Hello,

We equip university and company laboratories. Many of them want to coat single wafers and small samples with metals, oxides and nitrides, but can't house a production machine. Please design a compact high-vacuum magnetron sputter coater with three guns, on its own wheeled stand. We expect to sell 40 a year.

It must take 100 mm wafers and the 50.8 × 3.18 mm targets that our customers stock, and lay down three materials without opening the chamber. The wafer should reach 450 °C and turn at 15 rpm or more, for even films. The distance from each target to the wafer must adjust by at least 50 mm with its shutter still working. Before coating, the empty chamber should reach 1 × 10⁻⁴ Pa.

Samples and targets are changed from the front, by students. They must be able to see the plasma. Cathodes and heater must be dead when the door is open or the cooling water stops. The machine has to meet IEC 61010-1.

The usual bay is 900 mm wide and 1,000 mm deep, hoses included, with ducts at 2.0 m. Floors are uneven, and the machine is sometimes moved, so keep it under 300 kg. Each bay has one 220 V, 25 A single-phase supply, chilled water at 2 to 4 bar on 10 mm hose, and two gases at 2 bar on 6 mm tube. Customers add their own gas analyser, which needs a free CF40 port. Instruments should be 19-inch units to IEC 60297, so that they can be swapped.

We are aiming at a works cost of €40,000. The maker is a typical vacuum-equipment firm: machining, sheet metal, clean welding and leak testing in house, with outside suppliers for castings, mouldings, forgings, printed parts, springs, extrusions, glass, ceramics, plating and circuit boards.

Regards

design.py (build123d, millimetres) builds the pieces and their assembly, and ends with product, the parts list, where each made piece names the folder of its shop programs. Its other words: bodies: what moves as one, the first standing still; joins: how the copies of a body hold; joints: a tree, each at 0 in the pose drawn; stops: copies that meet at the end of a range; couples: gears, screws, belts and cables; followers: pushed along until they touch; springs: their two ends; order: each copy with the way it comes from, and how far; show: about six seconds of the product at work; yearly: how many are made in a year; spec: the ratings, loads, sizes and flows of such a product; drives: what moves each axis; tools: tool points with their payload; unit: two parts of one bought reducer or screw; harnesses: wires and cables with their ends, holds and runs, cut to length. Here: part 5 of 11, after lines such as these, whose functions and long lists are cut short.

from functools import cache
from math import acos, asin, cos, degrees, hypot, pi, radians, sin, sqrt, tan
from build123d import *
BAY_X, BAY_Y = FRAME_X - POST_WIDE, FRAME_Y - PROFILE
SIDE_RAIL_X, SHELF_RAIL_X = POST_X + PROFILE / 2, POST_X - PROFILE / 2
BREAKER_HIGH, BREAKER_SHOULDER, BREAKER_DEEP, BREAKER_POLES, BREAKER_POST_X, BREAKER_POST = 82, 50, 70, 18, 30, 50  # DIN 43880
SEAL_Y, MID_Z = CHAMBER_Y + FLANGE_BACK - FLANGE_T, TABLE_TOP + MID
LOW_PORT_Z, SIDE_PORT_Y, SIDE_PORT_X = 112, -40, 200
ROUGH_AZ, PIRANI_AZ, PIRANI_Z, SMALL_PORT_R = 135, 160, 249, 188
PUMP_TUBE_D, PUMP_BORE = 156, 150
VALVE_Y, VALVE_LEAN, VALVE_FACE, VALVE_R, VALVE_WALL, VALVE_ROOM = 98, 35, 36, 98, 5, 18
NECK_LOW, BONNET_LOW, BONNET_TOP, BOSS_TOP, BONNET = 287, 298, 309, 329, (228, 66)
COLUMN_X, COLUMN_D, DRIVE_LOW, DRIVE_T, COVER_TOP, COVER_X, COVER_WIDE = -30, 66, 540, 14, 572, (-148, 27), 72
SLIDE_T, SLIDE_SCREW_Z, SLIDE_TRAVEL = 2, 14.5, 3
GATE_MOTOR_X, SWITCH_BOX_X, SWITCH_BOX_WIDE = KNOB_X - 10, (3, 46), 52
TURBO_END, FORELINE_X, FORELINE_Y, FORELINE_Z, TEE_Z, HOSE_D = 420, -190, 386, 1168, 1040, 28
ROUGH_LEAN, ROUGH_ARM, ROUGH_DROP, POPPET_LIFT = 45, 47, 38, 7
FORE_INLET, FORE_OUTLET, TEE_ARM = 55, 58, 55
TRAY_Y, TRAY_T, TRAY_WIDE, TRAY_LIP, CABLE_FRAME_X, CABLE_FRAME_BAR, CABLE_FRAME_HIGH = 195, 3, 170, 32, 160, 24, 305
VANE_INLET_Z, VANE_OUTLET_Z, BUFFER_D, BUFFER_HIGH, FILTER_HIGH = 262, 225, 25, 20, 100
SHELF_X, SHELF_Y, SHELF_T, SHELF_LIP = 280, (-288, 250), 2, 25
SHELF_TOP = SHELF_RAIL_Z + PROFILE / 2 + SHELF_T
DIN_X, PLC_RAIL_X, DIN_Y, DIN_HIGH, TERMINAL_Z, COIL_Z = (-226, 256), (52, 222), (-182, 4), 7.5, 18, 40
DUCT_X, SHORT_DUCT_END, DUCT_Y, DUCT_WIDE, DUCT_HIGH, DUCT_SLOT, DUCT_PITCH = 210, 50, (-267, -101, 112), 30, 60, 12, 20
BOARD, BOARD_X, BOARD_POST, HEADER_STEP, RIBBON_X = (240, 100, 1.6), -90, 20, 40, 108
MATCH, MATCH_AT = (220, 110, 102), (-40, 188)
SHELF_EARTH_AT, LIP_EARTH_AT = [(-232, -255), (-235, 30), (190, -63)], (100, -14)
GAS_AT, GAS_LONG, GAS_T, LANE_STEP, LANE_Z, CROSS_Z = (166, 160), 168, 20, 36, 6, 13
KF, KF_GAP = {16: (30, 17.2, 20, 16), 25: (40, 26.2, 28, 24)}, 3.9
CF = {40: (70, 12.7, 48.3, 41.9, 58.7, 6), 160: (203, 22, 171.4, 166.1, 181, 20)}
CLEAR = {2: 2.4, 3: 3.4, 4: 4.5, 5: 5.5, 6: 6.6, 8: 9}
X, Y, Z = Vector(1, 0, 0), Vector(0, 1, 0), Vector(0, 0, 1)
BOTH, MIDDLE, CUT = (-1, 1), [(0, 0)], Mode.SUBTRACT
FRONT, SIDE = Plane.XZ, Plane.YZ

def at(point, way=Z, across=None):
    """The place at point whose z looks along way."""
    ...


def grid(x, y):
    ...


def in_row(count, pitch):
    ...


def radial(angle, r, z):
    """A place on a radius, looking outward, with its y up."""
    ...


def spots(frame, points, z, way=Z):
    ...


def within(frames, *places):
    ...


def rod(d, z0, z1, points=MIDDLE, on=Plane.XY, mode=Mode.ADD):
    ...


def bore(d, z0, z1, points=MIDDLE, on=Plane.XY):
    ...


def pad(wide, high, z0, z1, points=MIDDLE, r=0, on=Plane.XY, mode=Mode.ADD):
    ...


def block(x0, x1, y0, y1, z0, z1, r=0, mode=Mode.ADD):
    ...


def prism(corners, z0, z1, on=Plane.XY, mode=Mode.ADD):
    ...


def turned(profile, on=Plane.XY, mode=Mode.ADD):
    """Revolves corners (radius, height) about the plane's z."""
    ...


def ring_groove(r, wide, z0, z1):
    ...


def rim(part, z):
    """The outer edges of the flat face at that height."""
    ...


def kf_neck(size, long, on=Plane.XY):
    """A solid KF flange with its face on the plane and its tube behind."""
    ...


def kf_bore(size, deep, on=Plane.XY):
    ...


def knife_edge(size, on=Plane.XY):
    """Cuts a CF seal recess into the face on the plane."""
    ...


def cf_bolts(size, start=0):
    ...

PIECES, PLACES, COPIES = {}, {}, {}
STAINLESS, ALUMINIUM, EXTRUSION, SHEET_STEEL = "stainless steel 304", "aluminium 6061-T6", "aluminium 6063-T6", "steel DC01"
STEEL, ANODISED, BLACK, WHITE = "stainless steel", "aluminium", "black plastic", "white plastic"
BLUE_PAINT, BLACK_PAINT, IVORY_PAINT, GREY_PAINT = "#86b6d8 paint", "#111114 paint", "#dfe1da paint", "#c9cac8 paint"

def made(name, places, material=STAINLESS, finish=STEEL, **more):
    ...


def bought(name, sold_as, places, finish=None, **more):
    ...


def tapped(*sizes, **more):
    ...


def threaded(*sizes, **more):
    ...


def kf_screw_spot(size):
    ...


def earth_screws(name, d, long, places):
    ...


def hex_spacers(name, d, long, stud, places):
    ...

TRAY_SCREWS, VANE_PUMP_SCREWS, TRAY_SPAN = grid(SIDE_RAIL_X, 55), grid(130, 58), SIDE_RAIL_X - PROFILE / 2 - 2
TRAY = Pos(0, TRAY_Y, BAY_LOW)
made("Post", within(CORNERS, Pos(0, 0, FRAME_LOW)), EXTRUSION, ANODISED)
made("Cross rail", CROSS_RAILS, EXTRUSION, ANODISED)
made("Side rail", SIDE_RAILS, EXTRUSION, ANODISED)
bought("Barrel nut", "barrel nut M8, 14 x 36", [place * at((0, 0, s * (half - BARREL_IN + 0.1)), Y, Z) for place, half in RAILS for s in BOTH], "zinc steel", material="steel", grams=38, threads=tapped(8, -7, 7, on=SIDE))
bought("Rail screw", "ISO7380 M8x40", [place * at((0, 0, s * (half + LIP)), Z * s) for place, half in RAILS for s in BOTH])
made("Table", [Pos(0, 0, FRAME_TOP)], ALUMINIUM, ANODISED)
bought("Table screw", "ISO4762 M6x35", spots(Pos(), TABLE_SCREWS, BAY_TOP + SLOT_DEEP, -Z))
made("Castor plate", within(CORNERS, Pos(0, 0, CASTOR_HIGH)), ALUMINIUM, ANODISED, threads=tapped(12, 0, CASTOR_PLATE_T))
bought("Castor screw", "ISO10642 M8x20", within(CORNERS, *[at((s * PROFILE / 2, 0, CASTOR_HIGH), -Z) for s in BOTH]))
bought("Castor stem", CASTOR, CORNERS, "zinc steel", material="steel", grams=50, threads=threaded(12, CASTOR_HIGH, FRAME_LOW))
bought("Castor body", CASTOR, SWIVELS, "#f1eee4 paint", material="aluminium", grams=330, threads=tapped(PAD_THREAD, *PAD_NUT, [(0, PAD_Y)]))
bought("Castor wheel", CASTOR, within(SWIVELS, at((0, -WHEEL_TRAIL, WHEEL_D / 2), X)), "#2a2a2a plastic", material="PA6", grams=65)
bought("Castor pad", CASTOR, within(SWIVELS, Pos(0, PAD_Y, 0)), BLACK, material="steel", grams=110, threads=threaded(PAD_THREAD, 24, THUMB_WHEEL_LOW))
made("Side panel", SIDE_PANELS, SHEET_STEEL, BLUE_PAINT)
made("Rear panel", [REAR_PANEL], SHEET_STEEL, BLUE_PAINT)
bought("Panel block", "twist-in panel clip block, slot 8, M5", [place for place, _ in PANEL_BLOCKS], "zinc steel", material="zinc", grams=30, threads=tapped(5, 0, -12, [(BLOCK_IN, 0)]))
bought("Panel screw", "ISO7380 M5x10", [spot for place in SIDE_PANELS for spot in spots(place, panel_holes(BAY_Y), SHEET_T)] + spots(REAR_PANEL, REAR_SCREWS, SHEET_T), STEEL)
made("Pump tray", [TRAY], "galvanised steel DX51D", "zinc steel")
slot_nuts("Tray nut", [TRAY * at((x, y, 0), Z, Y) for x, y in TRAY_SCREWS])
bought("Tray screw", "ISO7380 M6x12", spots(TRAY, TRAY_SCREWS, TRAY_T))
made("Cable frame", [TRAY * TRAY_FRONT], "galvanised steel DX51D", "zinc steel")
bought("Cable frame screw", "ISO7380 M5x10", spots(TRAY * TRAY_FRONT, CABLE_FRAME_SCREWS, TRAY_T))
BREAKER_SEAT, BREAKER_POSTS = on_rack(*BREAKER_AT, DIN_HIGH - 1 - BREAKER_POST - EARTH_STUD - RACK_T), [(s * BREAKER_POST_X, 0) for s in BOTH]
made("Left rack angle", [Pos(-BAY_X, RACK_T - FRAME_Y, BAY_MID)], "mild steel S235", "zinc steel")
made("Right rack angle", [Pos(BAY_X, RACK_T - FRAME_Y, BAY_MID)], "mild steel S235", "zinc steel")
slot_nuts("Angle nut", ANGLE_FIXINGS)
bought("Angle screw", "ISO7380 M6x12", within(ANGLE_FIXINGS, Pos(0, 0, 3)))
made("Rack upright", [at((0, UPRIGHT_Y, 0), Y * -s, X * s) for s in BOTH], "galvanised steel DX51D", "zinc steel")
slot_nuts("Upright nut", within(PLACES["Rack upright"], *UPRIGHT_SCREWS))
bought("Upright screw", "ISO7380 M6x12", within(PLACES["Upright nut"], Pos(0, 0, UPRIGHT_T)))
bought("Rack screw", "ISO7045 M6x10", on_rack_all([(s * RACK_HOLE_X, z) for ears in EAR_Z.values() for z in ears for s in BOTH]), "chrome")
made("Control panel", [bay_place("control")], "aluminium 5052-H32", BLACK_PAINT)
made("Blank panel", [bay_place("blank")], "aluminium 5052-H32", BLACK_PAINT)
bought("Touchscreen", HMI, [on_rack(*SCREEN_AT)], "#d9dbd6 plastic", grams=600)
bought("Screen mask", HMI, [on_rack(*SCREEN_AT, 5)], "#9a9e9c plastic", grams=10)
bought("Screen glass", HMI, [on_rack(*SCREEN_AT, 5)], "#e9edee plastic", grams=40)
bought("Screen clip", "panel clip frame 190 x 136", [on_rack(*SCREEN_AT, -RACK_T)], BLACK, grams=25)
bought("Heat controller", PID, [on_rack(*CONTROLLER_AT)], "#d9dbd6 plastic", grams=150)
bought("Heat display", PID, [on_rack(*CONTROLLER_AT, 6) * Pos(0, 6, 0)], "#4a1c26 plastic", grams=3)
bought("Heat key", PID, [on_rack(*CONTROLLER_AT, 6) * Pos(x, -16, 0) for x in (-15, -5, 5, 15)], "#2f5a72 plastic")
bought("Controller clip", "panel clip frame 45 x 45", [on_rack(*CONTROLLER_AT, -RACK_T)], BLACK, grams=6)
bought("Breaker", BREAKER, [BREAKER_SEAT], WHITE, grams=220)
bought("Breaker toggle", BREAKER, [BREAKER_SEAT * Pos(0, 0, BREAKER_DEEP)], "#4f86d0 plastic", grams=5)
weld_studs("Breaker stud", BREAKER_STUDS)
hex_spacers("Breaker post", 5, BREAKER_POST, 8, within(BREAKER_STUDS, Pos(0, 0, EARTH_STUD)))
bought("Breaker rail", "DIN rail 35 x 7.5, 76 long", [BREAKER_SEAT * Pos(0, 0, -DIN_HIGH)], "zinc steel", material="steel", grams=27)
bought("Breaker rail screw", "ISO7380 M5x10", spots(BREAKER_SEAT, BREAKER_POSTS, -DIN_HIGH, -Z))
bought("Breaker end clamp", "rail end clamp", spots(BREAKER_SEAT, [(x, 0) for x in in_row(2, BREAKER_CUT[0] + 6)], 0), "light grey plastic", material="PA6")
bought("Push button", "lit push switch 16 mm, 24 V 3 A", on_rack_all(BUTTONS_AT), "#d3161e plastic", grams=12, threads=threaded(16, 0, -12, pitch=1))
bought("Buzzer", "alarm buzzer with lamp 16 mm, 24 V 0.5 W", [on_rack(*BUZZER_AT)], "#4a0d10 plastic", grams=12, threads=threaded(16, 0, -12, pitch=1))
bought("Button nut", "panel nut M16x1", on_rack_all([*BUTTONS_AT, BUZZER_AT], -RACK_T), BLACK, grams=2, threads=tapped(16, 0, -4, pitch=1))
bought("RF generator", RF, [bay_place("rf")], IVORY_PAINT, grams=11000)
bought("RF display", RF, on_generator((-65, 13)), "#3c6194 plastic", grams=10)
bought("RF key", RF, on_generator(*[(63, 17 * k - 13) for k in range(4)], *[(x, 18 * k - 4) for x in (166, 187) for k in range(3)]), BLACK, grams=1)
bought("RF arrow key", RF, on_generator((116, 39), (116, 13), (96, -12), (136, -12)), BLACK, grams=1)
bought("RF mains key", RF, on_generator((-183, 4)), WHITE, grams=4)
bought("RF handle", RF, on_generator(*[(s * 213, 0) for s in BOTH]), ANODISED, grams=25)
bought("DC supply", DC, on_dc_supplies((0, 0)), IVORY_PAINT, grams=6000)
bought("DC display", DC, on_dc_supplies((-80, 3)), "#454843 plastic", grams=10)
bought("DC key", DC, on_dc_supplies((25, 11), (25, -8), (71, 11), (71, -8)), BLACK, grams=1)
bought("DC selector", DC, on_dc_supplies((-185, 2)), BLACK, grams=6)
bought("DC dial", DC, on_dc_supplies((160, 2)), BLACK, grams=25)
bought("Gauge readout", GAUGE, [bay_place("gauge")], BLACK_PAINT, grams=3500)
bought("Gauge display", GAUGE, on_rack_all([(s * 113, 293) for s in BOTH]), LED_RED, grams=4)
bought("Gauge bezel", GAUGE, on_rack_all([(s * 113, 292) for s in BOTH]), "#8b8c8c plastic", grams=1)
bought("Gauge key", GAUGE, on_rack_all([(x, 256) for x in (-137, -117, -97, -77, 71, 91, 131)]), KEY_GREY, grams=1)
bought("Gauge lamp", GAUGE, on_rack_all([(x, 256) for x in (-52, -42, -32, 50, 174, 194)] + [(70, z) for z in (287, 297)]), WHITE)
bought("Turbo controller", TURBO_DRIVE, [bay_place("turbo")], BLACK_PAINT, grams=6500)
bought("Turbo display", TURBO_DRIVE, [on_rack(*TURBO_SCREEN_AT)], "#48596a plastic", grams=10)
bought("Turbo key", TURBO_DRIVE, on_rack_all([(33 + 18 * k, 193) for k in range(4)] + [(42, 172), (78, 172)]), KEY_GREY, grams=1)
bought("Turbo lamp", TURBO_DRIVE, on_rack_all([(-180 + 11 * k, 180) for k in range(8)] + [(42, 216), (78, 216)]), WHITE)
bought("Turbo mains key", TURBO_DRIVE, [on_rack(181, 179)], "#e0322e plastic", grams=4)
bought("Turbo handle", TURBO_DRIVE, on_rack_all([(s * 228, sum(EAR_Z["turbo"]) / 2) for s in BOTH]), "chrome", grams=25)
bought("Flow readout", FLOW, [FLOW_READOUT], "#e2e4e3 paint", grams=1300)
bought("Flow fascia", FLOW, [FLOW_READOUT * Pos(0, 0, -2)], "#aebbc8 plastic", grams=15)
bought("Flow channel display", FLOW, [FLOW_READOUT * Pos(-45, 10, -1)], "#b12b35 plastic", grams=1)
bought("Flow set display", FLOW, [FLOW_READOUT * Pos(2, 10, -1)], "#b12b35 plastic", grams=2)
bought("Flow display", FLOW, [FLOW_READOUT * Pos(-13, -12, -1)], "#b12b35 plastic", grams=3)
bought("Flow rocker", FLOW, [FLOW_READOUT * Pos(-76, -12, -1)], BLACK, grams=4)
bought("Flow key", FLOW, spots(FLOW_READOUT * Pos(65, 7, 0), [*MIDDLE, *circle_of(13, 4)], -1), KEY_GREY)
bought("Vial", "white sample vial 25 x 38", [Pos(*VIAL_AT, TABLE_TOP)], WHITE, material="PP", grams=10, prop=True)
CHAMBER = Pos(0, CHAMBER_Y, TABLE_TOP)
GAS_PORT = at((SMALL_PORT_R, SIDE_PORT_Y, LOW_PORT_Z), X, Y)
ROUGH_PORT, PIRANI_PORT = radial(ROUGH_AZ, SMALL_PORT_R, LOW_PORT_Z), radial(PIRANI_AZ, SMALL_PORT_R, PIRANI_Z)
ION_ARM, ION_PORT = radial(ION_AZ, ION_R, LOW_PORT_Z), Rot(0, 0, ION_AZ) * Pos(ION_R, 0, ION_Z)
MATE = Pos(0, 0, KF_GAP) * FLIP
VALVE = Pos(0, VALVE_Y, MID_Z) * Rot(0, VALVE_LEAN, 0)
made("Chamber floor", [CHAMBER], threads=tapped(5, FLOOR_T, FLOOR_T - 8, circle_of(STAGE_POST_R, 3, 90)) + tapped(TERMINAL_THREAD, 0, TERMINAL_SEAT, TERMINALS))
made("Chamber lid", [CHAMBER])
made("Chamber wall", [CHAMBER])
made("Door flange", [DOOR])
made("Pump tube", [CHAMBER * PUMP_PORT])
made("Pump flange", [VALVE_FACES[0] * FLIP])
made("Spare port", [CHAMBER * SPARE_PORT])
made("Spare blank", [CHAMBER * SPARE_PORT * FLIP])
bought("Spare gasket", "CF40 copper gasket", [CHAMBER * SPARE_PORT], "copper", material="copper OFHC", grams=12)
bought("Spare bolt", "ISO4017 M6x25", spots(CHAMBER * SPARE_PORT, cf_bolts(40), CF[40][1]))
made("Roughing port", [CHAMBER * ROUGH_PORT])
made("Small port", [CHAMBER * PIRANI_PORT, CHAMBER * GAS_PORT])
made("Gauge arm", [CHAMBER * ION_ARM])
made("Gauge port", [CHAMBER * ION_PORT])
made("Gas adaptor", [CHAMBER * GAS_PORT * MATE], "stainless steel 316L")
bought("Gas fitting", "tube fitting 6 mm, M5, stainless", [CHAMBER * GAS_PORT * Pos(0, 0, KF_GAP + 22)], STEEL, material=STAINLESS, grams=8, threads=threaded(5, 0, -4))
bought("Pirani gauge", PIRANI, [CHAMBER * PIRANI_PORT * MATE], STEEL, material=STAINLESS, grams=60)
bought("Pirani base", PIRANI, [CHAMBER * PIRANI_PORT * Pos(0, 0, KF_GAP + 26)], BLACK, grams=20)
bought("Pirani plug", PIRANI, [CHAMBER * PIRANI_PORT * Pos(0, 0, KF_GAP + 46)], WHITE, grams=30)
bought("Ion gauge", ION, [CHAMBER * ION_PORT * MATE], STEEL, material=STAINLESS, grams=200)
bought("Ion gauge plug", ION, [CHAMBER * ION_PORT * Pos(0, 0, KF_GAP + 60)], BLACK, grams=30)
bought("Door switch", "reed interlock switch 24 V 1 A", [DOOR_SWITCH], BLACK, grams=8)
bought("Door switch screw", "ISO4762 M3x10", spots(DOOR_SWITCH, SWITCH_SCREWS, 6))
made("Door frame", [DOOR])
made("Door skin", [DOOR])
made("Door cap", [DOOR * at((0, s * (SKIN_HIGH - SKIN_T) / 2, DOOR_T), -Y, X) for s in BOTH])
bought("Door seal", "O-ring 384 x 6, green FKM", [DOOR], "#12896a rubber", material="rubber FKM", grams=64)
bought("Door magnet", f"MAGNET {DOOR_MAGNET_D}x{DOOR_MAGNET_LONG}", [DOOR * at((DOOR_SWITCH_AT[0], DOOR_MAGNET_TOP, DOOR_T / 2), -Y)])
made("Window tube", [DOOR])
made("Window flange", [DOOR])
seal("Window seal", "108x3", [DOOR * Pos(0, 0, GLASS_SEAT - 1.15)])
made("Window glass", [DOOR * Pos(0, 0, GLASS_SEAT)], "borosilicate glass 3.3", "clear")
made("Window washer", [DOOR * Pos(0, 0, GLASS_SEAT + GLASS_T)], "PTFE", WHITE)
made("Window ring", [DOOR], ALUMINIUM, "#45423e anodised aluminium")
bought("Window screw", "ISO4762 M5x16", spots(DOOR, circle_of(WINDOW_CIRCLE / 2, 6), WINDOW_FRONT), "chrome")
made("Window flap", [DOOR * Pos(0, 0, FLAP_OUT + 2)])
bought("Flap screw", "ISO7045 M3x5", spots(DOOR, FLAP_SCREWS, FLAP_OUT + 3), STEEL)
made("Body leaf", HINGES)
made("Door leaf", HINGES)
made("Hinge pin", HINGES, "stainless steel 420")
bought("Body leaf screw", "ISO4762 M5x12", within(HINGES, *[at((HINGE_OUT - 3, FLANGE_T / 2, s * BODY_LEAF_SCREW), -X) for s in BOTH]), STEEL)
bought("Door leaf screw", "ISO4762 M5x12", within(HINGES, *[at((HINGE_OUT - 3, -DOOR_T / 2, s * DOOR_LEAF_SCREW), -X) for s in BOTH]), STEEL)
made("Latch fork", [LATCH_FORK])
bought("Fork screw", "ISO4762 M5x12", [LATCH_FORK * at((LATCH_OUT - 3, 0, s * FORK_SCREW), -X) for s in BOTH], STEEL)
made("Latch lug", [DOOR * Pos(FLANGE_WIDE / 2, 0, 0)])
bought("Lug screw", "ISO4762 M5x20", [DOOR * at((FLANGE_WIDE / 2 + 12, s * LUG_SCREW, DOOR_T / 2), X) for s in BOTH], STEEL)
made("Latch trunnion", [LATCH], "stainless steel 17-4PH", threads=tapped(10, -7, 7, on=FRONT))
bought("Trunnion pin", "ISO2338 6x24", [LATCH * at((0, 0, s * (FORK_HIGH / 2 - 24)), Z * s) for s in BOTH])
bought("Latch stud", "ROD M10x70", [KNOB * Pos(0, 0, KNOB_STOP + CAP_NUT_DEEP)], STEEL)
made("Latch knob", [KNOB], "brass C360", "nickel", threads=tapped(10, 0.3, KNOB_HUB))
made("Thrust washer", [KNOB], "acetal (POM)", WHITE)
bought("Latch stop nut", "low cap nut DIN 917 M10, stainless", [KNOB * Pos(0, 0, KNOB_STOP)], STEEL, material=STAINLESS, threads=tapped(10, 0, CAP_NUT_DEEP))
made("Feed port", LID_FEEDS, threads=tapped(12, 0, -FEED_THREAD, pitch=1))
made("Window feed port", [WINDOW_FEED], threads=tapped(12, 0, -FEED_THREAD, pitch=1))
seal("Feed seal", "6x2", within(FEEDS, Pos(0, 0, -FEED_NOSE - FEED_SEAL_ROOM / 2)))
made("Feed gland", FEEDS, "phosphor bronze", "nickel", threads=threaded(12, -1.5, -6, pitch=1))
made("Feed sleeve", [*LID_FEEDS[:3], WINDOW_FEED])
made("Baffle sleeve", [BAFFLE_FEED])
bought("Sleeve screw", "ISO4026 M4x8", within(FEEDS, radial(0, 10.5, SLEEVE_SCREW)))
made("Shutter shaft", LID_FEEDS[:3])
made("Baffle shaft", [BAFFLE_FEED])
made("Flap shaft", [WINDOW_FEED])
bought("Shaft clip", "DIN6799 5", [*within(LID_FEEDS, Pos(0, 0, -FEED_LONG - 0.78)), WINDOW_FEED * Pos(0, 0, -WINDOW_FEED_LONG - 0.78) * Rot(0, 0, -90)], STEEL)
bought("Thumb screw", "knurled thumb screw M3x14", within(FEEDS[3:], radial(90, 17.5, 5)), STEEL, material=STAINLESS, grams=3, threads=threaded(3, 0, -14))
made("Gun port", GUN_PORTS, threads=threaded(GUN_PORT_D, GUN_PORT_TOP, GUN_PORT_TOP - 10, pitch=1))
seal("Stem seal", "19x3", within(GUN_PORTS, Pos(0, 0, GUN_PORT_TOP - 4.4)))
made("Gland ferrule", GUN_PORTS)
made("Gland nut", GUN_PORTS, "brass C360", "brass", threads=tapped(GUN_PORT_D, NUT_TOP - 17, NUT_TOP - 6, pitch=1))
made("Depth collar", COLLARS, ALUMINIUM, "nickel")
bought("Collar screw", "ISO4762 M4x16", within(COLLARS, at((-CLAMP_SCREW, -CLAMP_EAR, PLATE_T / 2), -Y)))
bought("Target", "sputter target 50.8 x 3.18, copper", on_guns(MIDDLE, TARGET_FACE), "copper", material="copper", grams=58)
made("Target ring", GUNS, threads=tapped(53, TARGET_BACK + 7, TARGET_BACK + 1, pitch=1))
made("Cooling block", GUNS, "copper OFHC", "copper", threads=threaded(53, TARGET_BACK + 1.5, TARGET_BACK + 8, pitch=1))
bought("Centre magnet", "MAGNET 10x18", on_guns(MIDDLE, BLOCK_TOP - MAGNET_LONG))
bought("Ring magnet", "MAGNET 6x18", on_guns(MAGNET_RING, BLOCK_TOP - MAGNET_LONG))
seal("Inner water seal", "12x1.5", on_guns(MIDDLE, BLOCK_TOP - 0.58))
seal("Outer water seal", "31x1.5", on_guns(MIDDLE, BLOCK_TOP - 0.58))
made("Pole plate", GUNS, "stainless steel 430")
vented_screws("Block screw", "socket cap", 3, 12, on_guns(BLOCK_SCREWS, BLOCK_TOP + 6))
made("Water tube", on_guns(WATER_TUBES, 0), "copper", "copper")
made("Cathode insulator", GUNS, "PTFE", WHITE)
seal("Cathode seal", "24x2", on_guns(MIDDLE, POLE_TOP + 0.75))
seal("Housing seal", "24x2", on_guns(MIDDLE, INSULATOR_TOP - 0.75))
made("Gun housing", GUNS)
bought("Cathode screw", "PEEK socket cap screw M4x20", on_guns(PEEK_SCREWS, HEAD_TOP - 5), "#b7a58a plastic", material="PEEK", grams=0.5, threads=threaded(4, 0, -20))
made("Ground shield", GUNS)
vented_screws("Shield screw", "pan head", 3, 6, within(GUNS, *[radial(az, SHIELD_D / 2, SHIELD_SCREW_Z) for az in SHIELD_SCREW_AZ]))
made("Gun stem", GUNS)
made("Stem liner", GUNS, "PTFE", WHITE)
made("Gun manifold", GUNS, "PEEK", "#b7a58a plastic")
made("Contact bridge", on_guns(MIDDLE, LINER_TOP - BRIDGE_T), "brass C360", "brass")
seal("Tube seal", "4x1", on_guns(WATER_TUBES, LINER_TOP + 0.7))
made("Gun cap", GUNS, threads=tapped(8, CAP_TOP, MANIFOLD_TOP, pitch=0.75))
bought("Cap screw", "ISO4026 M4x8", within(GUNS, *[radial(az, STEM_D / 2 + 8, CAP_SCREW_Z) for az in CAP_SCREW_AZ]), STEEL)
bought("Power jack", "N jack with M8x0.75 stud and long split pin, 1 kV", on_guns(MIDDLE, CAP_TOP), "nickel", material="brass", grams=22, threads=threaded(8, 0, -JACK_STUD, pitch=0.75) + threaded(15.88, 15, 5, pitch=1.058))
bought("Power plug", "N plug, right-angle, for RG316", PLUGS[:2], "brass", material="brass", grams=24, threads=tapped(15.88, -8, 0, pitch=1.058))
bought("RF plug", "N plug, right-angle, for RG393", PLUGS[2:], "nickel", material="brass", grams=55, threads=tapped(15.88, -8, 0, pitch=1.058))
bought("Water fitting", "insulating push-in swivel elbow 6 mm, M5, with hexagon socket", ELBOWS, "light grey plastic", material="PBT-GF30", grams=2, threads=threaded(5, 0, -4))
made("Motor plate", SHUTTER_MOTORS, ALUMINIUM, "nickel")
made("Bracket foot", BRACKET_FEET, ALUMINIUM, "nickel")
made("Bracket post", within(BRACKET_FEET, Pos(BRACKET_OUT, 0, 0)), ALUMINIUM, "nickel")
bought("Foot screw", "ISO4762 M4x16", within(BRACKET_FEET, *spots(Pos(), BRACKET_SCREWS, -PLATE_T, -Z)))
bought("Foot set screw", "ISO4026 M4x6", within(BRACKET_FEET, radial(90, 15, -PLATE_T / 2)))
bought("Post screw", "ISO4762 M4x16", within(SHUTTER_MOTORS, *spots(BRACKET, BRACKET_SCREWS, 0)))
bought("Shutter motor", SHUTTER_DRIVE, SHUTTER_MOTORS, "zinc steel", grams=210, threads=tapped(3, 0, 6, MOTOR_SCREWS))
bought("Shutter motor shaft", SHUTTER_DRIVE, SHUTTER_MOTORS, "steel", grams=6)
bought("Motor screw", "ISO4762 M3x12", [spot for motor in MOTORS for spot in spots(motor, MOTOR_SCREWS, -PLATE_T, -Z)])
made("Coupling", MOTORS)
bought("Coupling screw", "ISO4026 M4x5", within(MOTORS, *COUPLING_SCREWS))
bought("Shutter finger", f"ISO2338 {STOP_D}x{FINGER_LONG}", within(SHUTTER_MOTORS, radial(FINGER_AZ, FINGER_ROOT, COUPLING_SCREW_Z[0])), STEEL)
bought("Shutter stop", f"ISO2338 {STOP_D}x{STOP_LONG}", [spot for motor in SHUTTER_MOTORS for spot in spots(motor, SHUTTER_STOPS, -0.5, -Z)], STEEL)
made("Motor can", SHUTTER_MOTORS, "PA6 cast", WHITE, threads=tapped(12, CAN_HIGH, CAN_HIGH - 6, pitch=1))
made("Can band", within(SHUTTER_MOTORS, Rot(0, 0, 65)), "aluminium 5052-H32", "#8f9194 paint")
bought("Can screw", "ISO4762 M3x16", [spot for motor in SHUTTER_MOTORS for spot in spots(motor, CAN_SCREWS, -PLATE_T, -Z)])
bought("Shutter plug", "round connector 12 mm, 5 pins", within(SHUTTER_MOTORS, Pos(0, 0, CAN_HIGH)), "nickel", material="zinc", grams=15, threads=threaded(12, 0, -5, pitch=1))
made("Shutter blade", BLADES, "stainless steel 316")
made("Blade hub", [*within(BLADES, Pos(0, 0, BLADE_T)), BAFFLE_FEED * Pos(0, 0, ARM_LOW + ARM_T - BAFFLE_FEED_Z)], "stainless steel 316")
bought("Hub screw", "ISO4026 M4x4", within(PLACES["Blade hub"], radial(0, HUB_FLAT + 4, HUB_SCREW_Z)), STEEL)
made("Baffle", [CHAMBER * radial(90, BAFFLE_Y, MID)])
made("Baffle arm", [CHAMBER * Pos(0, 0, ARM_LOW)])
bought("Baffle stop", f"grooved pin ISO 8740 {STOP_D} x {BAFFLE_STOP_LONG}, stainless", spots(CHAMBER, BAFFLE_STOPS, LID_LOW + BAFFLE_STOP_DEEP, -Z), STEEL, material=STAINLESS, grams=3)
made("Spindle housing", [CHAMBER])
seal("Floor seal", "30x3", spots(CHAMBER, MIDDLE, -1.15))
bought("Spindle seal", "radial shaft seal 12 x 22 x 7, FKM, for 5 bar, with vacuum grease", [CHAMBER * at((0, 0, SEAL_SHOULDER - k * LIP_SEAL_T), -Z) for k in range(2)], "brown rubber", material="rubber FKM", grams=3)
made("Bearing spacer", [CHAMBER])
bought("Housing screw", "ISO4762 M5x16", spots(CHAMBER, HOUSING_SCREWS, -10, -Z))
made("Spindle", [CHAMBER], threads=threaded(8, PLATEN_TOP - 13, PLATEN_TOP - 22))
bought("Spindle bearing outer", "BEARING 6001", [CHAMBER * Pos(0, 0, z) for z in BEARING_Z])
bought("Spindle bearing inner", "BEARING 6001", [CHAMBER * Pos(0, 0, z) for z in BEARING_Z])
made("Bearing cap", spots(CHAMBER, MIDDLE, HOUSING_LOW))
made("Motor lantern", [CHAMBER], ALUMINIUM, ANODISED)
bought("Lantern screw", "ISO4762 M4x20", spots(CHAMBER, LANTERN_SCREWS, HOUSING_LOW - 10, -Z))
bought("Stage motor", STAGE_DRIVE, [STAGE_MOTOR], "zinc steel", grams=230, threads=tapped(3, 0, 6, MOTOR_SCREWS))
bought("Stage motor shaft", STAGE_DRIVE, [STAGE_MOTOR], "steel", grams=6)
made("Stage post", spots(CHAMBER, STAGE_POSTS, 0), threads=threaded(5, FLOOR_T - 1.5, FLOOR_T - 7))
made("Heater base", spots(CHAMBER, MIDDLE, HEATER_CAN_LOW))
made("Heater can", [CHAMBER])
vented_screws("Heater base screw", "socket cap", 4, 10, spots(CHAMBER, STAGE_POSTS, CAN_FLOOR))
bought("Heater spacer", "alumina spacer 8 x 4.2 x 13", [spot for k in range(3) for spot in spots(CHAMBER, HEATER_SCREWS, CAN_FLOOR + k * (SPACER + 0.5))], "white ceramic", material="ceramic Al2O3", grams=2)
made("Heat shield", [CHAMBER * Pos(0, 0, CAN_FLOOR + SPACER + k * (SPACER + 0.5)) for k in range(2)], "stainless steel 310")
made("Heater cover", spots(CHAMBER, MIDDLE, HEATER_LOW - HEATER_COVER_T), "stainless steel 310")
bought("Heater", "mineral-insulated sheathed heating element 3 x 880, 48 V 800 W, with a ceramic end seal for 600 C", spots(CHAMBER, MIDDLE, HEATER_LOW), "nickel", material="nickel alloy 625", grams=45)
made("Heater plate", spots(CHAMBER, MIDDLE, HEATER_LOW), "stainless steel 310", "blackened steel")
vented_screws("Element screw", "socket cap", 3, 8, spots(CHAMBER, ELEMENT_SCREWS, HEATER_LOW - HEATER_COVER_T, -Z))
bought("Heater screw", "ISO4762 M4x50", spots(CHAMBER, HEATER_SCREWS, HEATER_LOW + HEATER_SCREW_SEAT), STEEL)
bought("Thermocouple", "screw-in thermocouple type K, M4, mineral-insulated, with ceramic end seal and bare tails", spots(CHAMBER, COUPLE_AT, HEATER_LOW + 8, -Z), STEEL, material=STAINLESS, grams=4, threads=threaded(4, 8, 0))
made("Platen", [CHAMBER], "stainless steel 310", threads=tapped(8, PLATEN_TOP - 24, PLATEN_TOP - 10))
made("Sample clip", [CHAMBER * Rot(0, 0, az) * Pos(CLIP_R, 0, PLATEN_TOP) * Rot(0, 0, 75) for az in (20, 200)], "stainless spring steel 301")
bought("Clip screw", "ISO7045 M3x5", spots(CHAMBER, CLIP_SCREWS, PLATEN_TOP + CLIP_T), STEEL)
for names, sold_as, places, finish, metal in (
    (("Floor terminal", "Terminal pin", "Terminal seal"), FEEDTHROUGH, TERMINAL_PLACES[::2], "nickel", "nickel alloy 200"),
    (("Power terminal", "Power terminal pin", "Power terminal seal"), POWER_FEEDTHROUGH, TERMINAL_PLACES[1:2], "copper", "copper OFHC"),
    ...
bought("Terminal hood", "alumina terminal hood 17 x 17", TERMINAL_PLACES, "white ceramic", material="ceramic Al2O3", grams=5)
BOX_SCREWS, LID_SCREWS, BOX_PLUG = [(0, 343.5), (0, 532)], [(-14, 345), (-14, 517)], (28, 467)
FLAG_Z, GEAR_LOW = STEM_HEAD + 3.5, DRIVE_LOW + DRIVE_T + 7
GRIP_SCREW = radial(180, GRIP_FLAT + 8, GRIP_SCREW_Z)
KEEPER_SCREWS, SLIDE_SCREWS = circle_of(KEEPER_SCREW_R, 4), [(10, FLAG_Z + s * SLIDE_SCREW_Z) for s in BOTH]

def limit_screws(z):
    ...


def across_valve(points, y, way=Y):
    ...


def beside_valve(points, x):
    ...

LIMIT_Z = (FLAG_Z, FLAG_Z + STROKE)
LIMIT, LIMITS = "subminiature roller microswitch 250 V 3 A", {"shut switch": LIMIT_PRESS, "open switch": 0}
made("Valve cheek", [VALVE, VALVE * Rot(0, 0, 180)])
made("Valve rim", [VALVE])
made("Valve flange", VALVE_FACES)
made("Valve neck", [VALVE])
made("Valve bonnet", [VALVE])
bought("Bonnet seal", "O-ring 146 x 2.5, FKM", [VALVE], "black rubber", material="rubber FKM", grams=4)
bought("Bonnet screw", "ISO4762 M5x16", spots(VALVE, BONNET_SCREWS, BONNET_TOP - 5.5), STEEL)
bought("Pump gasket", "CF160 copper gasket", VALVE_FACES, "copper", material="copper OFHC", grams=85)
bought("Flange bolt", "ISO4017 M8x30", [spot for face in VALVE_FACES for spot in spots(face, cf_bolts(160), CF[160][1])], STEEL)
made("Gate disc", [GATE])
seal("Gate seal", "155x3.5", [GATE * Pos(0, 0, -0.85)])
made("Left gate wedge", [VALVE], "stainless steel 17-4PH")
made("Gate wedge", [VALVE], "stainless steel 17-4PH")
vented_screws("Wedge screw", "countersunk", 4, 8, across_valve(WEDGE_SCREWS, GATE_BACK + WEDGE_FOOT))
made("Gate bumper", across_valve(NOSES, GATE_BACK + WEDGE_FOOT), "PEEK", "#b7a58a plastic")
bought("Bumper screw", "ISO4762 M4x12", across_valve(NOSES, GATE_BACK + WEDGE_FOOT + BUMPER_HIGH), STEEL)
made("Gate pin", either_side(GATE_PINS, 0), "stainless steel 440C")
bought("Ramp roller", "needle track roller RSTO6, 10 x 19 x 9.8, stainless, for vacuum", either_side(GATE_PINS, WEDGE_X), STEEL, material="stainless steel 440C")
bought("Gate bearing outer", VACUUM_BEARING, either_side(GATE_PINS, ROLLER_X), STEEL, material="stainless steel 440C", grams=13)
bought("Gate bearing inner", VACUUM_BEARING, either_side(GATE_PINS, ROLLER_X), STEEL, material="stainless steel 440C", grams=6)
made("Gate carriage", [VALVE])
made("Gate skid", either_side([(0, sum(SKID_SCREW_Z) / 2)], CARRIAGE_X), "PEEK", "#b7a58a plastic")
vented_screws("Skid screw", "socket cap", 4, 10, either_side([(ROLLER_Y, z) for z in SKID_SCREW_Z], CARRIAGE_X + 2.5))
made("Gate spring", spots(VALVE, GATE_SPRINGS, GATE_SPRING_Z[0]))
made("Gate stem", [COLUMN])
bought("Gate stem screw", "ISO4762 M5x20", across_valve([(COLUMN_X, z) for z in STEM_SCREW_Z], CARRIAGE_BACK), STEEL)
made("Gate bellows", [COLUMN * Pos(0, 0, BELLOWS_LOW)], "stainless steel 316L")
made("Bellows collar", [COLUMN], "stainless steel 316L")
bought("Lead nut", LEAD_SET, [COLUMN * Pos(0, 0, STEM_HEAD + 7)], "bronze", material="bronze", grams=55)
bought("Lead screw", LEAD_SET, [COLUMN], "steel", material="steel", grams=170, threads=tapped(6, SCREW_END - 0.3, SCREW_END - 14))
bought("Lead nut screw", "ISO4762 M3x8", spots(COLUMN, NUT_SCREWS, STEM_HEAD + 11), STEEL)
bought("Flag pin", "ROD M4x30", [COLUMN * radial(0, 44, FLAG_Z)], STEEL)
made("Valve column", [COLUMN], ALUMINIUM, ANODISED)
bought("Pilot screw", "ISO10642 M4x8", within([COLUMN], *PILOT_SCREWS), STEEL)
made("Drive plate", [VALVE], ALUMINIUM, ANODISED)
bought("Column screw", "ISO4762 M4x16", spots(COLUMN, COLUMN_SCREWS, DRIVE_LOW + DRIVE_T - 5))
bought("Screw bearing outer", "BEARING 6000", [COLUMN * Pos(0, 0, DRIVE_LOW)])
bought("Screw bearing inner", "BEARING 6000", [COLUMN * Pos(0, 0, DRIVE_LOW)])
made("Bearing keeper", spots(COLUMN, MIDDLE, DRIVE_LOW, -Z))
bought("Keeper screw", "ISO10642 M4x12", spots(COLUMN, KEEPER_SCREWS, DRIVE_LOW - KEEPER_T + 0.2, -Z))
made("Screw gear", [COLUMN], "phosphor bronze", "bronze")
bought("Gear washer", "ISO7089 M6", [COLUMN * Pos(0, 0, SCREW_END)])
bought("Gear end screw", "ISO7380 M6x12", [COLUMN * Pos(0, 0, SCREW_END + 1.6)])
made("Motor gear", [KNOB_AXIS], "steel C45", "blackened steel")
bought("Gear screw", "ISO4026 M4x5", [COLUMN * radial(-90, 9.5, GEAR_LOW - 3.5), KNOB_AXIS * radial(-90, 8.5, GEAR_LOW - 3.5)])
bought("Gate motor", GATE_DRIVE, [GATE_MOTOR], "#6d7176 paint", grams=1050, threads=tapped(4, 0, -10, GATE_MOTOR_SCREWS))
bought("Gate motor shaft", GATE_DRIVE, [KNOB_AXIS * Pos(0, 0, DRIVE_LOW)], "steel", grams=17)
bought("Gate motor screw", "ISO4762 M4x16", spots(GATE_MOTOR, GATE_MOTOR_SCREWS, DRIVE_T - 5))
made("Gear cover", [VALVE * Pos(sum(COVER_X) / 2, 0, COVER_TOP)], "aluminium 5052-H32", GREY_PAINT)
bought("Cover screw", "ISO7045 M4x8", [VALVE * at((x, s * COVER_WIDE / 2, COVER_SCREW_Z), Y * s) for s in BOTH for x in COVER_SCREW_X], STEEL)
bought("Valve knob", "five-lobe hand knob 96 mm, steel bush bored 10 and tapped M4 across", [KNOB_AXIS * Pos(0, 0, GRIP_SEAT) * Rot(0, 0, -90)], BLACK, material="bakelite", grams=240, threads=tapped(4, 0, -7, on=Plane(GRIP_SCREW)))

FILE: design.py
bought("Knob screw", "ISO4026 M4x8", within(PLACES["Valve knob"], GRIP_SCREW))
made("Switch box", [VALVE], ALUMINIUM, GREY_PAINT, threads=tapped(12, SWITCH_BOX_WIDE / 2, SWITCH_BOX_WIDE / 2 - 3, [BOX_PLUG], FRONT, pitch=1))
bought("Switch box screw", "ISO7380 M4x8", beside_valve(BOX_SCREWS, SWITCH_BOX_X[0] + 3), STEEL)
made("Switch lid", beside_valve([(0, (BONNET_TOP + DRIVE_LOW) / 2)], SWITCH_BOX_X[1]), "aluminium 5052-H32", GREY_PAINT)
hex_spacers("Lid post", 4, 40, 5, beside_valve(LID_SCREWS, SWITCH_BOX_X[0] + 3))
bought("Switch lid screw", "ISO7045 M4x10", beside_valve(LID_SCREWS, SWITCH_BOX_X[1] + 2), STEEL)
made("Switch carrier", beside_valve([(10, FLAG_Z)], SWITCH_BOX_X[0] + 3))
bought("Carrier screw", "ISO7045 M3x5", beside_valve(SLIDE_SCREWS, SWITCH_BOX_X[0] + 3 + SLIDE_T), STEEL)
bought("Limit switch", LIMIT, within(PLACES["Switch carrier"], Pos(0, 0, SLIDE_T)) + beside_valve([(10, LIMIT_Z[1])], SWITCH_BOX_X[0] + 3), BLACK, grams=3)
bought("Limit plunger", LIMIT, [switch * Pos(pressed, 0, 0) for switch, pressed in zip(PLACES["Limit switch"], LIMITS.values())], WHITE, grams=0.2)
bought("Shut limit screw", "ISO4762 M2x8", beside_valve(limit_screws(FLAG_Z), SWITCH_BOX_X[0] + 9.4 + SLIDE_T), STEEL)
bought("Limit screw", "ISO4762 M2x10", beside_valve(limit_screws(LIMIT_Z[1]), SWITCH_BOX_X[0] + 9.4), STEEL)
bought("Valve plug", "round connector 12 mm, 3 pins", across_valve([BOX_PLUG], -SWITCH_BOX_WIDE / 2, -Y), "nickel", material="zinc", grams=15, threads=threaded(12, 0, -5, pitch=1))


# ---------------------------------------------------------------- Pumps, solenoid valves and vacuum lines

TURBO_Y = VALVE_Y + VALVE_FACE
TURBO = at((0, TURBO_Y, MID_Z), -Y, X)
TURBO_LONG = TURBO_END - TURBO_Y
FORE_VALVE = at((FORELINE_X, FORELINE_Y, FORELINE_Z), -X, -Z)
FORE_PORTS = [at((0, 0, -FORE_INLET), -Z, X), at((FORE_OUTLET, 0, 0), X, Z)]
TURBO_OUTLET = at((FORELINE_X + FORE_INLET + KF_GAP, FORELINE_Z - MID_Z, TURBO_Y - FORELINE_Y), -X, Y)
ROUGH_VALVE = CHAMBER * Rot(0, 0, ROUGH_AZ) * Pos(SMALL_PORT_R + KF_GAP + ROUGH_ARM, 0, LOW_PORT_Z) * Rot(-ROUGH_LEAN, 0, 0)
ROUGH_PORTS = [at((-ROUGH_ARM, 0, 0), -X, Y), at((ROUGH_ARM, 0, -ROUGH_DROP), X, Y)]
TEE = Pos(FORELINE_X, FORELINE_Y, TEE_Z)
TEE_TOP = FORELINE_Z - FORE_OUTLET - KF_GAP - TEE_Z
TEE_PORTS = [at((0, 0, TEE_TOP), Z, X), at((-TEE_ARM, 0, 0), -X, Z), at((0, 0, -TEE_TOP), -Z, X)]
VANE_PUMP = TRAY * Pos(0, 0, TRAY_T + BUFFER_HIGH)
VANE_INLET, VANE_OUTLET, VANE_EARTH = Pos(-60, 0, VANE_INLET_Z), Pos(-150, 0, VANE_OUTLET_Z), Pos(50, 0, 210)
HOSE_CUFF = 22
ROUGHING_CUFFS, BACKING_CUFFS = within([ROUGH_VALVE * ROUGH_PORTS[1], TEE * TEE_PORTS[1]], MATE), within([TEE * TEE_PORTS[2], VANE_PUMP * VANE_INLET], MATE)
TURBO_SOCKET, TURBO_WATER = (6, -225), [(22, -262), (-8, -262)]
EARTH_BAND, BAND_SCREW = VANE_PUMP * VANE_INLET * Pos(0, 0, KF_GAP + HOSE_CUFF - 5) * Rot(0, 0, 90), radial(0, 25, 0)


def make_turbo_pump():  # CF160 inlet at z = 0, KF25 outlet
    flange = CF[160][1]
    with BuildPart() as part:
        turned([(0, 0), (101.5, 0), (101.5, -flange), (81, -flange), (81, -62), (98, -70), (98, -190), (101, -190), (101, -204), (88, -204), (88, 8 - TURBO_LONG), (80, -TURBO_LONG), (0, -TURBO_LONG)])
        kf_neck(25, 55, Plane(TURBO_OUTLET))
        rod(30, 80, 96, [TURBO_SOCKET], SIDE)
        rod(14, 75, 104, TURBO_WATER, SIDE)
        bore(PUMP_BORE, -170, 0)
        bore(20.1, -230, -170)
        bore(24, TURBO_OUTLET.position.Z - 14, -170, [(-58, TURBO_OUTLET.position.Y)])
        kf_bore(25, 70, Plane(TURBO_OUTLET))
        knife_edge(160)
        bore(8.4, -flange, 0, cf_bolts(160, -VALVE_LEAN))
    return part.part


def make_turbo_rotor():
    with BuildPart() as part:
        turned([(0, -16), (24, -16), (34, -22), (34, -50), (70, -50), (70, -165), (10, -165), (10, -230), (0, -230)])
        for k in range(16):
            pad(24, 1.5, 30, 72, on=Plane(radial(22.5 * k, 0, -34) * Rot(0, 0, 40)))
    return part.part


def valve_body(d, low, top, square, ports, seat):
    """Body of a solenoid valve: the poppet's room lies above the seat."""
    with BuildPart() as part:
        rod(d, low, top)
        pad(square, square, top - 6, top, r=5)
        for port, long in ports:
            kf_neck(25, long, Plane(port))
        bore(d - 8, seat, top)
        bore(26, low + 4, seat)
        for port, long in ports:
            kf_bore(25, long + 5, Plane(port))
    return part.part


ROUGH_COIL_TOP, FORE_COIL_TOP = 134, 160


def valve_coil(d, low, top, square, cap):
    with BuildPart() as part:
        rod(d, low + 9, top)
        fillet(rim(part, top), 3)
        ring_groove(d / 2, 1.2, top - cap, top - cap + 0.8)  # The seam of its end cap
        pad(square, square, low, low + 9, r=5)
        bore(14.1, low, low + 20 + POPPET_LIFT)
    return part.part


def make_end_plate():
    with BuildPart() as part:
        rod(63, 0, 1.5)
        chamfer(rim(part, 1.5), 0.5)
    return part.part


def poppet(seat, top):
    with BuildPart() as part:
        rod(32, seat, seat + 5)
        rod(14, seat + 5, top + 20)
    return part.part


def make_roughing_valve():
    return valve_body(46, -57, 36, 52, [(port, ROUGH_ARM - 8) for port in ROUGH_PORTS], -18)


def make_foreline_valve():
    return valve_body(60, -36, 22, 72, list(zip(FORE_PORTS, (22, FORE_OUTLET - 22))), -18)


def make_foreline_tee():
    with BuildPart() as part:
        for port, long in zip(TEE_PORTS, (TEE_TOP, TEE_ARM - 8, TEE_TOP)):
            kf_neck(25, long, Plane(port))
        rod(34, -18, 18)
        bore(28, -15, 15)
        for port, long in zip(TEE_PORTS, (TEE_TOP, TEE_ARM, TEE_TOP)):
            kf_bore(25, long, Plane(port))
    return part.part


def bellows_hose(start, end, through, straight=50, bend=75):
    ends = [Plane(cuff).offset(-HOSE_CUFF) for cuff in (start, end)]
    with BuildPart() as part:
        with BuildLine() as path:
            FilletPolyline(ends[0].origin, ends[0].offset(-straight).origin, *through, ends[1].offset(-straight).origin, ends[1].origin, radius=bend)
        with BuildSketch(*ends, mode=Mode.PRIVATE) as rims:
            Circle(HOSE_D / 2)
            Circle(HOSE_D / 2 - 0.25, mode=CUT)
        skins = [face for circle in rims.sketch.faces()[0].wires() for face in Shell.sweep(circle, Wire(path.line.edges())).faces()]
        add(Solid(Shell([*skins, *rims.sketch.faces()])))
    return part.part


def make_hose_cuff():
    with BuildPart() as part:
        kf_neck(25, HOSE_CUFF)
        kf_bore(25, HOSE_CUFF)
    return part.part


def make_roughing_hose():
    return bellows_hose(*ROUGHING_CUFFS, [(-384, 204, 1122), (-441, 281, 1091), (-403, 360, 1051)])


def make_backing_hose():
    return bellows_hose(*BACKING_CUFFS, [(FORELINE_X, 300, 700), (-156, 260, 565)])


def make_vane_pump():  # Two-stage rotary vane pump: oil case, pump block and motor in a row
    with BuildPart() as part:
        pad(290, 144, 0, 6, r=8)
        bore(CLEAR[6], 0, 6, VANE_PUMP_SCREWS)
        pad(220, 90, 6, 40)
        pad(130, 165, -225, -85, [(0, 118)], 18, SIDE)
        pad(140, 190, -85, -10, [(0, 125)], 12, SIDE)
        rod(136, -10, 190, [(0, 106)], SIDE)
        rod(144, 190, 225, [(0, 106)], SIDE)
        pad(90, 80, 165, 210, [(80, 0)], 6)
        for port in (VANE_INLET, VANE_OUTLET):
            kf_neck(25, 45, Plane(port))
            kf_bore(25, 60, Plane(port))
        bore(5, -10, 0, on=Plane(VANE_EARTH))
    return part.part


def make_buffer_stud():
    with BuildPart() as part:
        rod(BUFFER_D, 0, 2)
        rod(6, -10, 0)
    return part.part


def make_buffer_rubber():
    with BuildPart() as part:
        rod(BUFFER_D, 2, BUFFER_HIGH - 2)
        bore(10, BUFFER_HIGH - 7, BUFFER_HIGH)
    return part.part


def make_buffer_nut():
    with BuildPart() as part:
        turned([(3, 0), (BUFFER_D / 2, 0), (BUFFER_D / 2, -2), (5, -2), (5, -7), (3, -7)])
    return part.part


def make_mist_filter():  # KF25 inlet at z = 0, outlet for a hose of 10
    inlet = Plane((0, 0, 0), X, -Z)
    with BuildPart() as part:
        rod(64, 20, FILTER_HIGH - 14)
        fillet(part.edges().filter_by(GeomType.CIRCLE), 5)
        rod(18, 20, FILTER_HIGH)
        kf_neck(25, 20, inlet)
        kf_bore(25, 60, inlet)
        bore(7.5, 0, FILTER_HIGH)
    return part.part


def make_earth_band():  # Earthing band round a hose cuff
    with BuildPart() as part:
        rod(KF[25][2] + 1.6, -5, 5)
        block(0, BAND_SCREW.position.X, -6, 6, -5, 5)
        bore(KF[25][2], -5, 5)
        bore(5, -9, 0, on=Plane(BAND_SCREW))
    return part.part


HALF_GAP = Pos(0, 0, KF_GAP / 2)
KF16_JOINTS = [CHAMBER * PIRANI_PORT * HALF_GAP * Rot(0, 0, 90), CHAMBER * GAS_PORT * HALF_GAP * Rot(0, 0, -90)]  # The second wing screw hangs below the swing of the latch
KF25_JOINTS = [
    place * HALF_GAP * Rot(0, 0, turn)
    for place, turn in (
        (CHAMBER * ION_PORT, 0), (CHAMBER * ROUGH_PORT, 90), (TURBO * TURBO_OUTLET, 0), (FORE_VALVE * FORE_PORTS[1], 0),
        (ROUGH_VALVE * ROUGH_PORTS[1], 135), (TEE * TEE_PORTS[1], 90), (TEE * TEE_PORTS[2], 270), (VANE_PUMP * VANE_INLET, 0), (VANE_PUMP * VANE_OUTLET, 180),
    )
]
TURBO_PUMP = "turbomolecular pump 600 l/s, CF160, water cooled, with motor 400 W"
ROUGH_UNIT, FORE_UNIT = "in-line solenoid vacuum valve KF25, 24 V 12 W, spring shut", "solenoid angle vacuum valve KF25, 24 V 20 W, spring shut"
BUFFER = "rubber buffer 25 x 20, M6 male-female"

bought("Turbo pump", TURBO_PUMP, [TURBO], STEEL, material=STAINLESS, grams=15500)
bought("Turbo rotor", TURBO_PUMP, [TURBO], ANODISED, material="aluminium", grams=2500)
bought("Turbo plug", TURBO_PUMP, [TURBO * at((96, *TURBO_SOCKET), X)], "nickel", grams=90)
bought("Roughing valve", ROUGH_UNIT, [ROUGH_VALVE], STEEL, material=STAINLESS, grams=500)
bought("Roughing coil", ROUGH_UNIT, [ROUGH_VALVE], BLACK_PAINT, grams=750)
bought("Roughing coil screw", ROUGH_UNIT, spots(ROUGH_VALVE, grid(21, 21), 45) + spots(ROUGH_VALVE, MIDDLE, ROUGH_COIL_TOP), "chrome")
bought("Roughing poppet", ROUGH_UNIT, [ROUGH_VALVE], STEEL, material=STAINLESS, grams=100)
bought("Foreline valve", FORE_UNIT, [FORE_VALVE], STEEL, material=STAINLESS, grams=600)
bought("Foreline coil", FORE_UNIT, [FORE_VALVE], BLACK_PAINT, grams=1400)
bought("Foreline coil screw", FORE_UNIT, spots(FORE_VALVE, grid(29, 29), 31), "chrome")
bought("Foreline end plate", FORE_UNIT, spots(FORE_VALVE, MIDDLE, FORE_COIL_TOP), ANODISED, grams=12)
bought("Foreline poppet", FORE_UNIT, [FORE_VALVE], STEEL, material=STAINLESS, grams=100)
bought("Foreline tee", "KF25 tee, stainless", [TEE], STEEL, material=STAINLESS, grams=290)
for name, long, cuffs in (("Roughing", 600, ROUGHING_CUFFS), ("Backing", 650, BACKING_CUFFS)):
    bought(f"{name} hose", f"flexible bellows KF25, {long} long", [Pos()], STEEL, material=STAINLESS, grams=110, flexible=True)
    bought(f"{name} cuff", f"flexible bellows KF25, {long} long", cuffs, STEEL, material=STAINLESS, grams=45)
bought("Buffer stud", BUFFER, spots(VANE_PUMP, VANE_PUMP_SCREWS, -BUFFER_HIGH), "zinc steel", material="steel", threads=threaded(6, 0, -10))
bought("Buffer rubber", BUFFER, PLACES["Buffer stud"], "black rubber", material="rubber NR")
bought("Buffer nut", BUFFER, spots(VANE_PUMP, VANE_PUMP_SCREWS, 0), "zinc steel", material="steel", threads=tapped(6, 0, -7))
bought("Vane pump", "two-stage rotary vane pump 8 m3/h, 220 V 400 W", [VANE_PUMP], "#6d7176 paint", grams=20000, threads=tapped(5, 0, -10, on=Plane(VANE_EARTH)))
bought("Vane pump screw", "ISO4762 M6x12", spots(VANE_PUMP, VANE_PUMP_SCREWS, 6))
bought("Mist filter", "oil mist filter KF25, with outlet for hose 10", [VANE_PUMP * VANE_OUTLET * Pos(0, 0, KF_GAP)], ANODISED, material="aluminium", grams=400)
bought("Earth band", "earthing band clamp 28 mm, M5", [EARTH_BAND], STEEL, material=STAINLESS, threads=tapped(5, 0, -9, on=Plane(BAND_SCREW)))
earth_screws("Hose earth", 5, 8, [EARTH_BAND * BAND_SCREW, VANE_PUMP * VANE_EARTH])
for size, joints in ((16, KF16_JOINTS), (25, KF25_JOINTS)):
    bought(f"KF{size} ring", f"KF{size} centring ring with FKM O-ring", joints, STEEL, material=STAINLESS, grams=size / 2)
    clamp, ear = f"KF{size} hinged clamp", kf_screw_spot(size)
    bought(f"KF{size} jaw", clamp, joints, ANODISED, material="aluminium", grams=size)
    bought(f"KF{size} nut jaw", clamp, within(joints, Rot(180, 0, 0)), ANODISED, material="aluminium", grams=size, threads=tapped(5, -0.75, -7, ear, FRONT))
    bought(f"KF{size} wing screw", clamp, within(joints, at((ear[0][0], 7, 0), Y, X)), STEEL, material=STAINLESS, grams=10, threads=threaded(5, 0, -15))


# ---------------------------------------------------------------- Electrics on the shelf

SHELF = Pos(0, 0, SHELF_TOP)
SHELF_SCREWS = [(s * SHELF_RAIL_X, y) for s in BOTH for y in (SHELF_Y[0] + 30, SHELF_Y[1] - 30)]
DIN_SCREWS = [(x, DIN_Y[0]) for x in (DIN_X[0] + 6, 3, 209)] + [(x, DIN_Y[1]) for x in (PLC_RAIL_X[0] + 6, PLC_RAIL_X[1] - 6)]
DUCT_SCREWS = [(x, y) for y, end in zip(DUCT_Y, (DUCT_X, DUCT_X, SHORT_DUCT_END)) for x in (30 - DUCT_X, end - 30)]
BOARD_HOLES = grid(BOARD[0] / 2 - 6, 35) + grid(40, 35)
BOARD_POSTS = [(BOARD_X + x, DIN_Y[1] + y) for x, y in BOARD_HOLES]
MATCH_SCREWS, GAS_BLOCK_SCREWS = grid(MATCH[0] / 2 - 10, MATCH[1] / 2 - 10), [(-52, -60), (LANE_STEP / 2, -20), (LANE_STEP / 2, 70)]
UNIT_SCREWS = [(x + u, y + v) for (x, y), screws in ((MATCH_AT, MATCH_SCREWS), (GAS_AT, GAS_BLOCK_SCREWS)) for u, v in screws]

# Units on the long rail: the x of each copy; width, depth, height; pitch of the terminals, and their number in front and behind
RAIL_UNITS = {
    "Power supply": ([-180], (55, 90, 118), 6, 3, 2),
    "Heat cut-out": ([-130], (35, 90, 70), 5, 2, 6),
    "Heater relay": ([-90], (36, 90, 100), 8, 2, 2),
    "Motor relay": ([-50, -30, -10], (15.8, 80, 70), 5, 3, 2),
    "Contactor": ([30], (45, 78, 86), 10, 3, 3),
    "Fuse terminals": ([70, 110], (24.6, 66, 62), 8.2, 3, 3),
    "Neutral terminals": ([150], (18.6, 48, 42), 6.2, 3, 3),
    "Earth terminals": ([190], (18.6, 48, 42), 6.2, 3, 3),
    "Inlet terminals": ([228], (18.6, 48, 42), 6.2, 3, 3),
}


def make_shelf():
    front, rear, bend = *SHELF_Y, 2 * SHELF_T
    with BuildPart() as part:
        block(-SHELF_X, SHELF_X, front + bend + 3, rear - bend - 3, -SHELF_T, 0, 4)
        with BuildSketch(SIDE) as folded:
            Polygon((front, SHELF_LIP), (front, -SHELF_T), (rear - SHELF_T, -SHELF_T), (rear - SHELF_T, -SHELF_LIP), (rear, -SHELF_LIP), (rear, 0), (front + SHELF_T, 0), (front + SHELF_T, SHELF_LIP), align=None)
            for corners, r in ((((front, -SHELF_T), (rear, 0)), bend), (((front + SHELF_T, 0), (rear - SHELF_T, -SHELF_T)), SHELF_T)):
                fillet([folded.vertices().sort_by_distance(corner)[0] for corner in corners], r)
        extrude(amount=BAY_X - 5, both=True)
        bore(CLEAR[6], -SHELF_T, 0, SHELF_SCREWS)
        bore(CLEAR[4], -SHELF_T, 0, UNIT_SCREWS)
        bore(4, -SHELF_T, 0, DIN_SCREWS + DUCT_SCREWS)
        bore(3, -SHELF_T, 0, BOARD_POSTS)
        bore(CLEAR[5], -SHELF_T, 0, SHELF_EARTH_AT)
        bore(CLEAR[5], -rear, SHELF_T - rear, [LIP_EARTH_AT], FRONT)
    return part.part


def hat_rail(ends, screw, holes):  # EN 60715, 35 x 7.5
    half = [(13.5, 0), (13.5, DIN_HIGH - 1), (17.5, DIN_HIGH - 1), (17.5, DIN_HIGH), (12.5, DIN_HIGH), (12.5, 1)]
    with BuildPart() as part:
        prism([*half, *[(-y, z) for y, z in reversed(half)]], *ends, SIDE)
        bore(CLEAR[screw], 0, 1, holes)
    return part.part


def mounting_rail(k, ends):
    return hat_rail(ends, 4, [(x, 0) for x, y in DIN_SCREWS if y == DIN_Y[k]])


def make_breaker_rail():
    return hat_rail(in_row(2, 2 * BREAKER_POST_X + 16), 5, BREAKER_POSTS)


def rail_foot(wide):
    pad(wide, 35, -1, 0, mode=CUT)
    pad(wide, 33.8, -3, -1, mode=CUT)


def rail_body(wide, deep, high):
    pad(wide, deep, -3, 0.7 * high, r=1)
    pad(wide, 0.6 * deep, 0.7 * high, high, r=1)
    rail_foot(wide)


def rail_unit(name):
    _, (wide, deep, high), pitch, *rows = RAIL_UNITS[name]
    with BuildPart() as part:
        rail_body(wide, deep, high)
        for side, count in zip(BOTH, rows):
            pad(4, 16, TERMINAL_Z - 2.5, TERMINAL_Z + 2.5, [(x, side * deep / 2) for x in in_row(count, pitch)], mode=CUT)
            bore(4, 0.7 * high - 4, high, [(x, side * (deep / 2 - 5)) for x in in_row(count, pitch)])
        if name == "Contactor":
            pad(4, 16, COIL_Z - 2.5, COIL_Z + 2.5, [(x, deep / 2) for x in in_row(2, pitch)], mode=CUT)
    return part.part
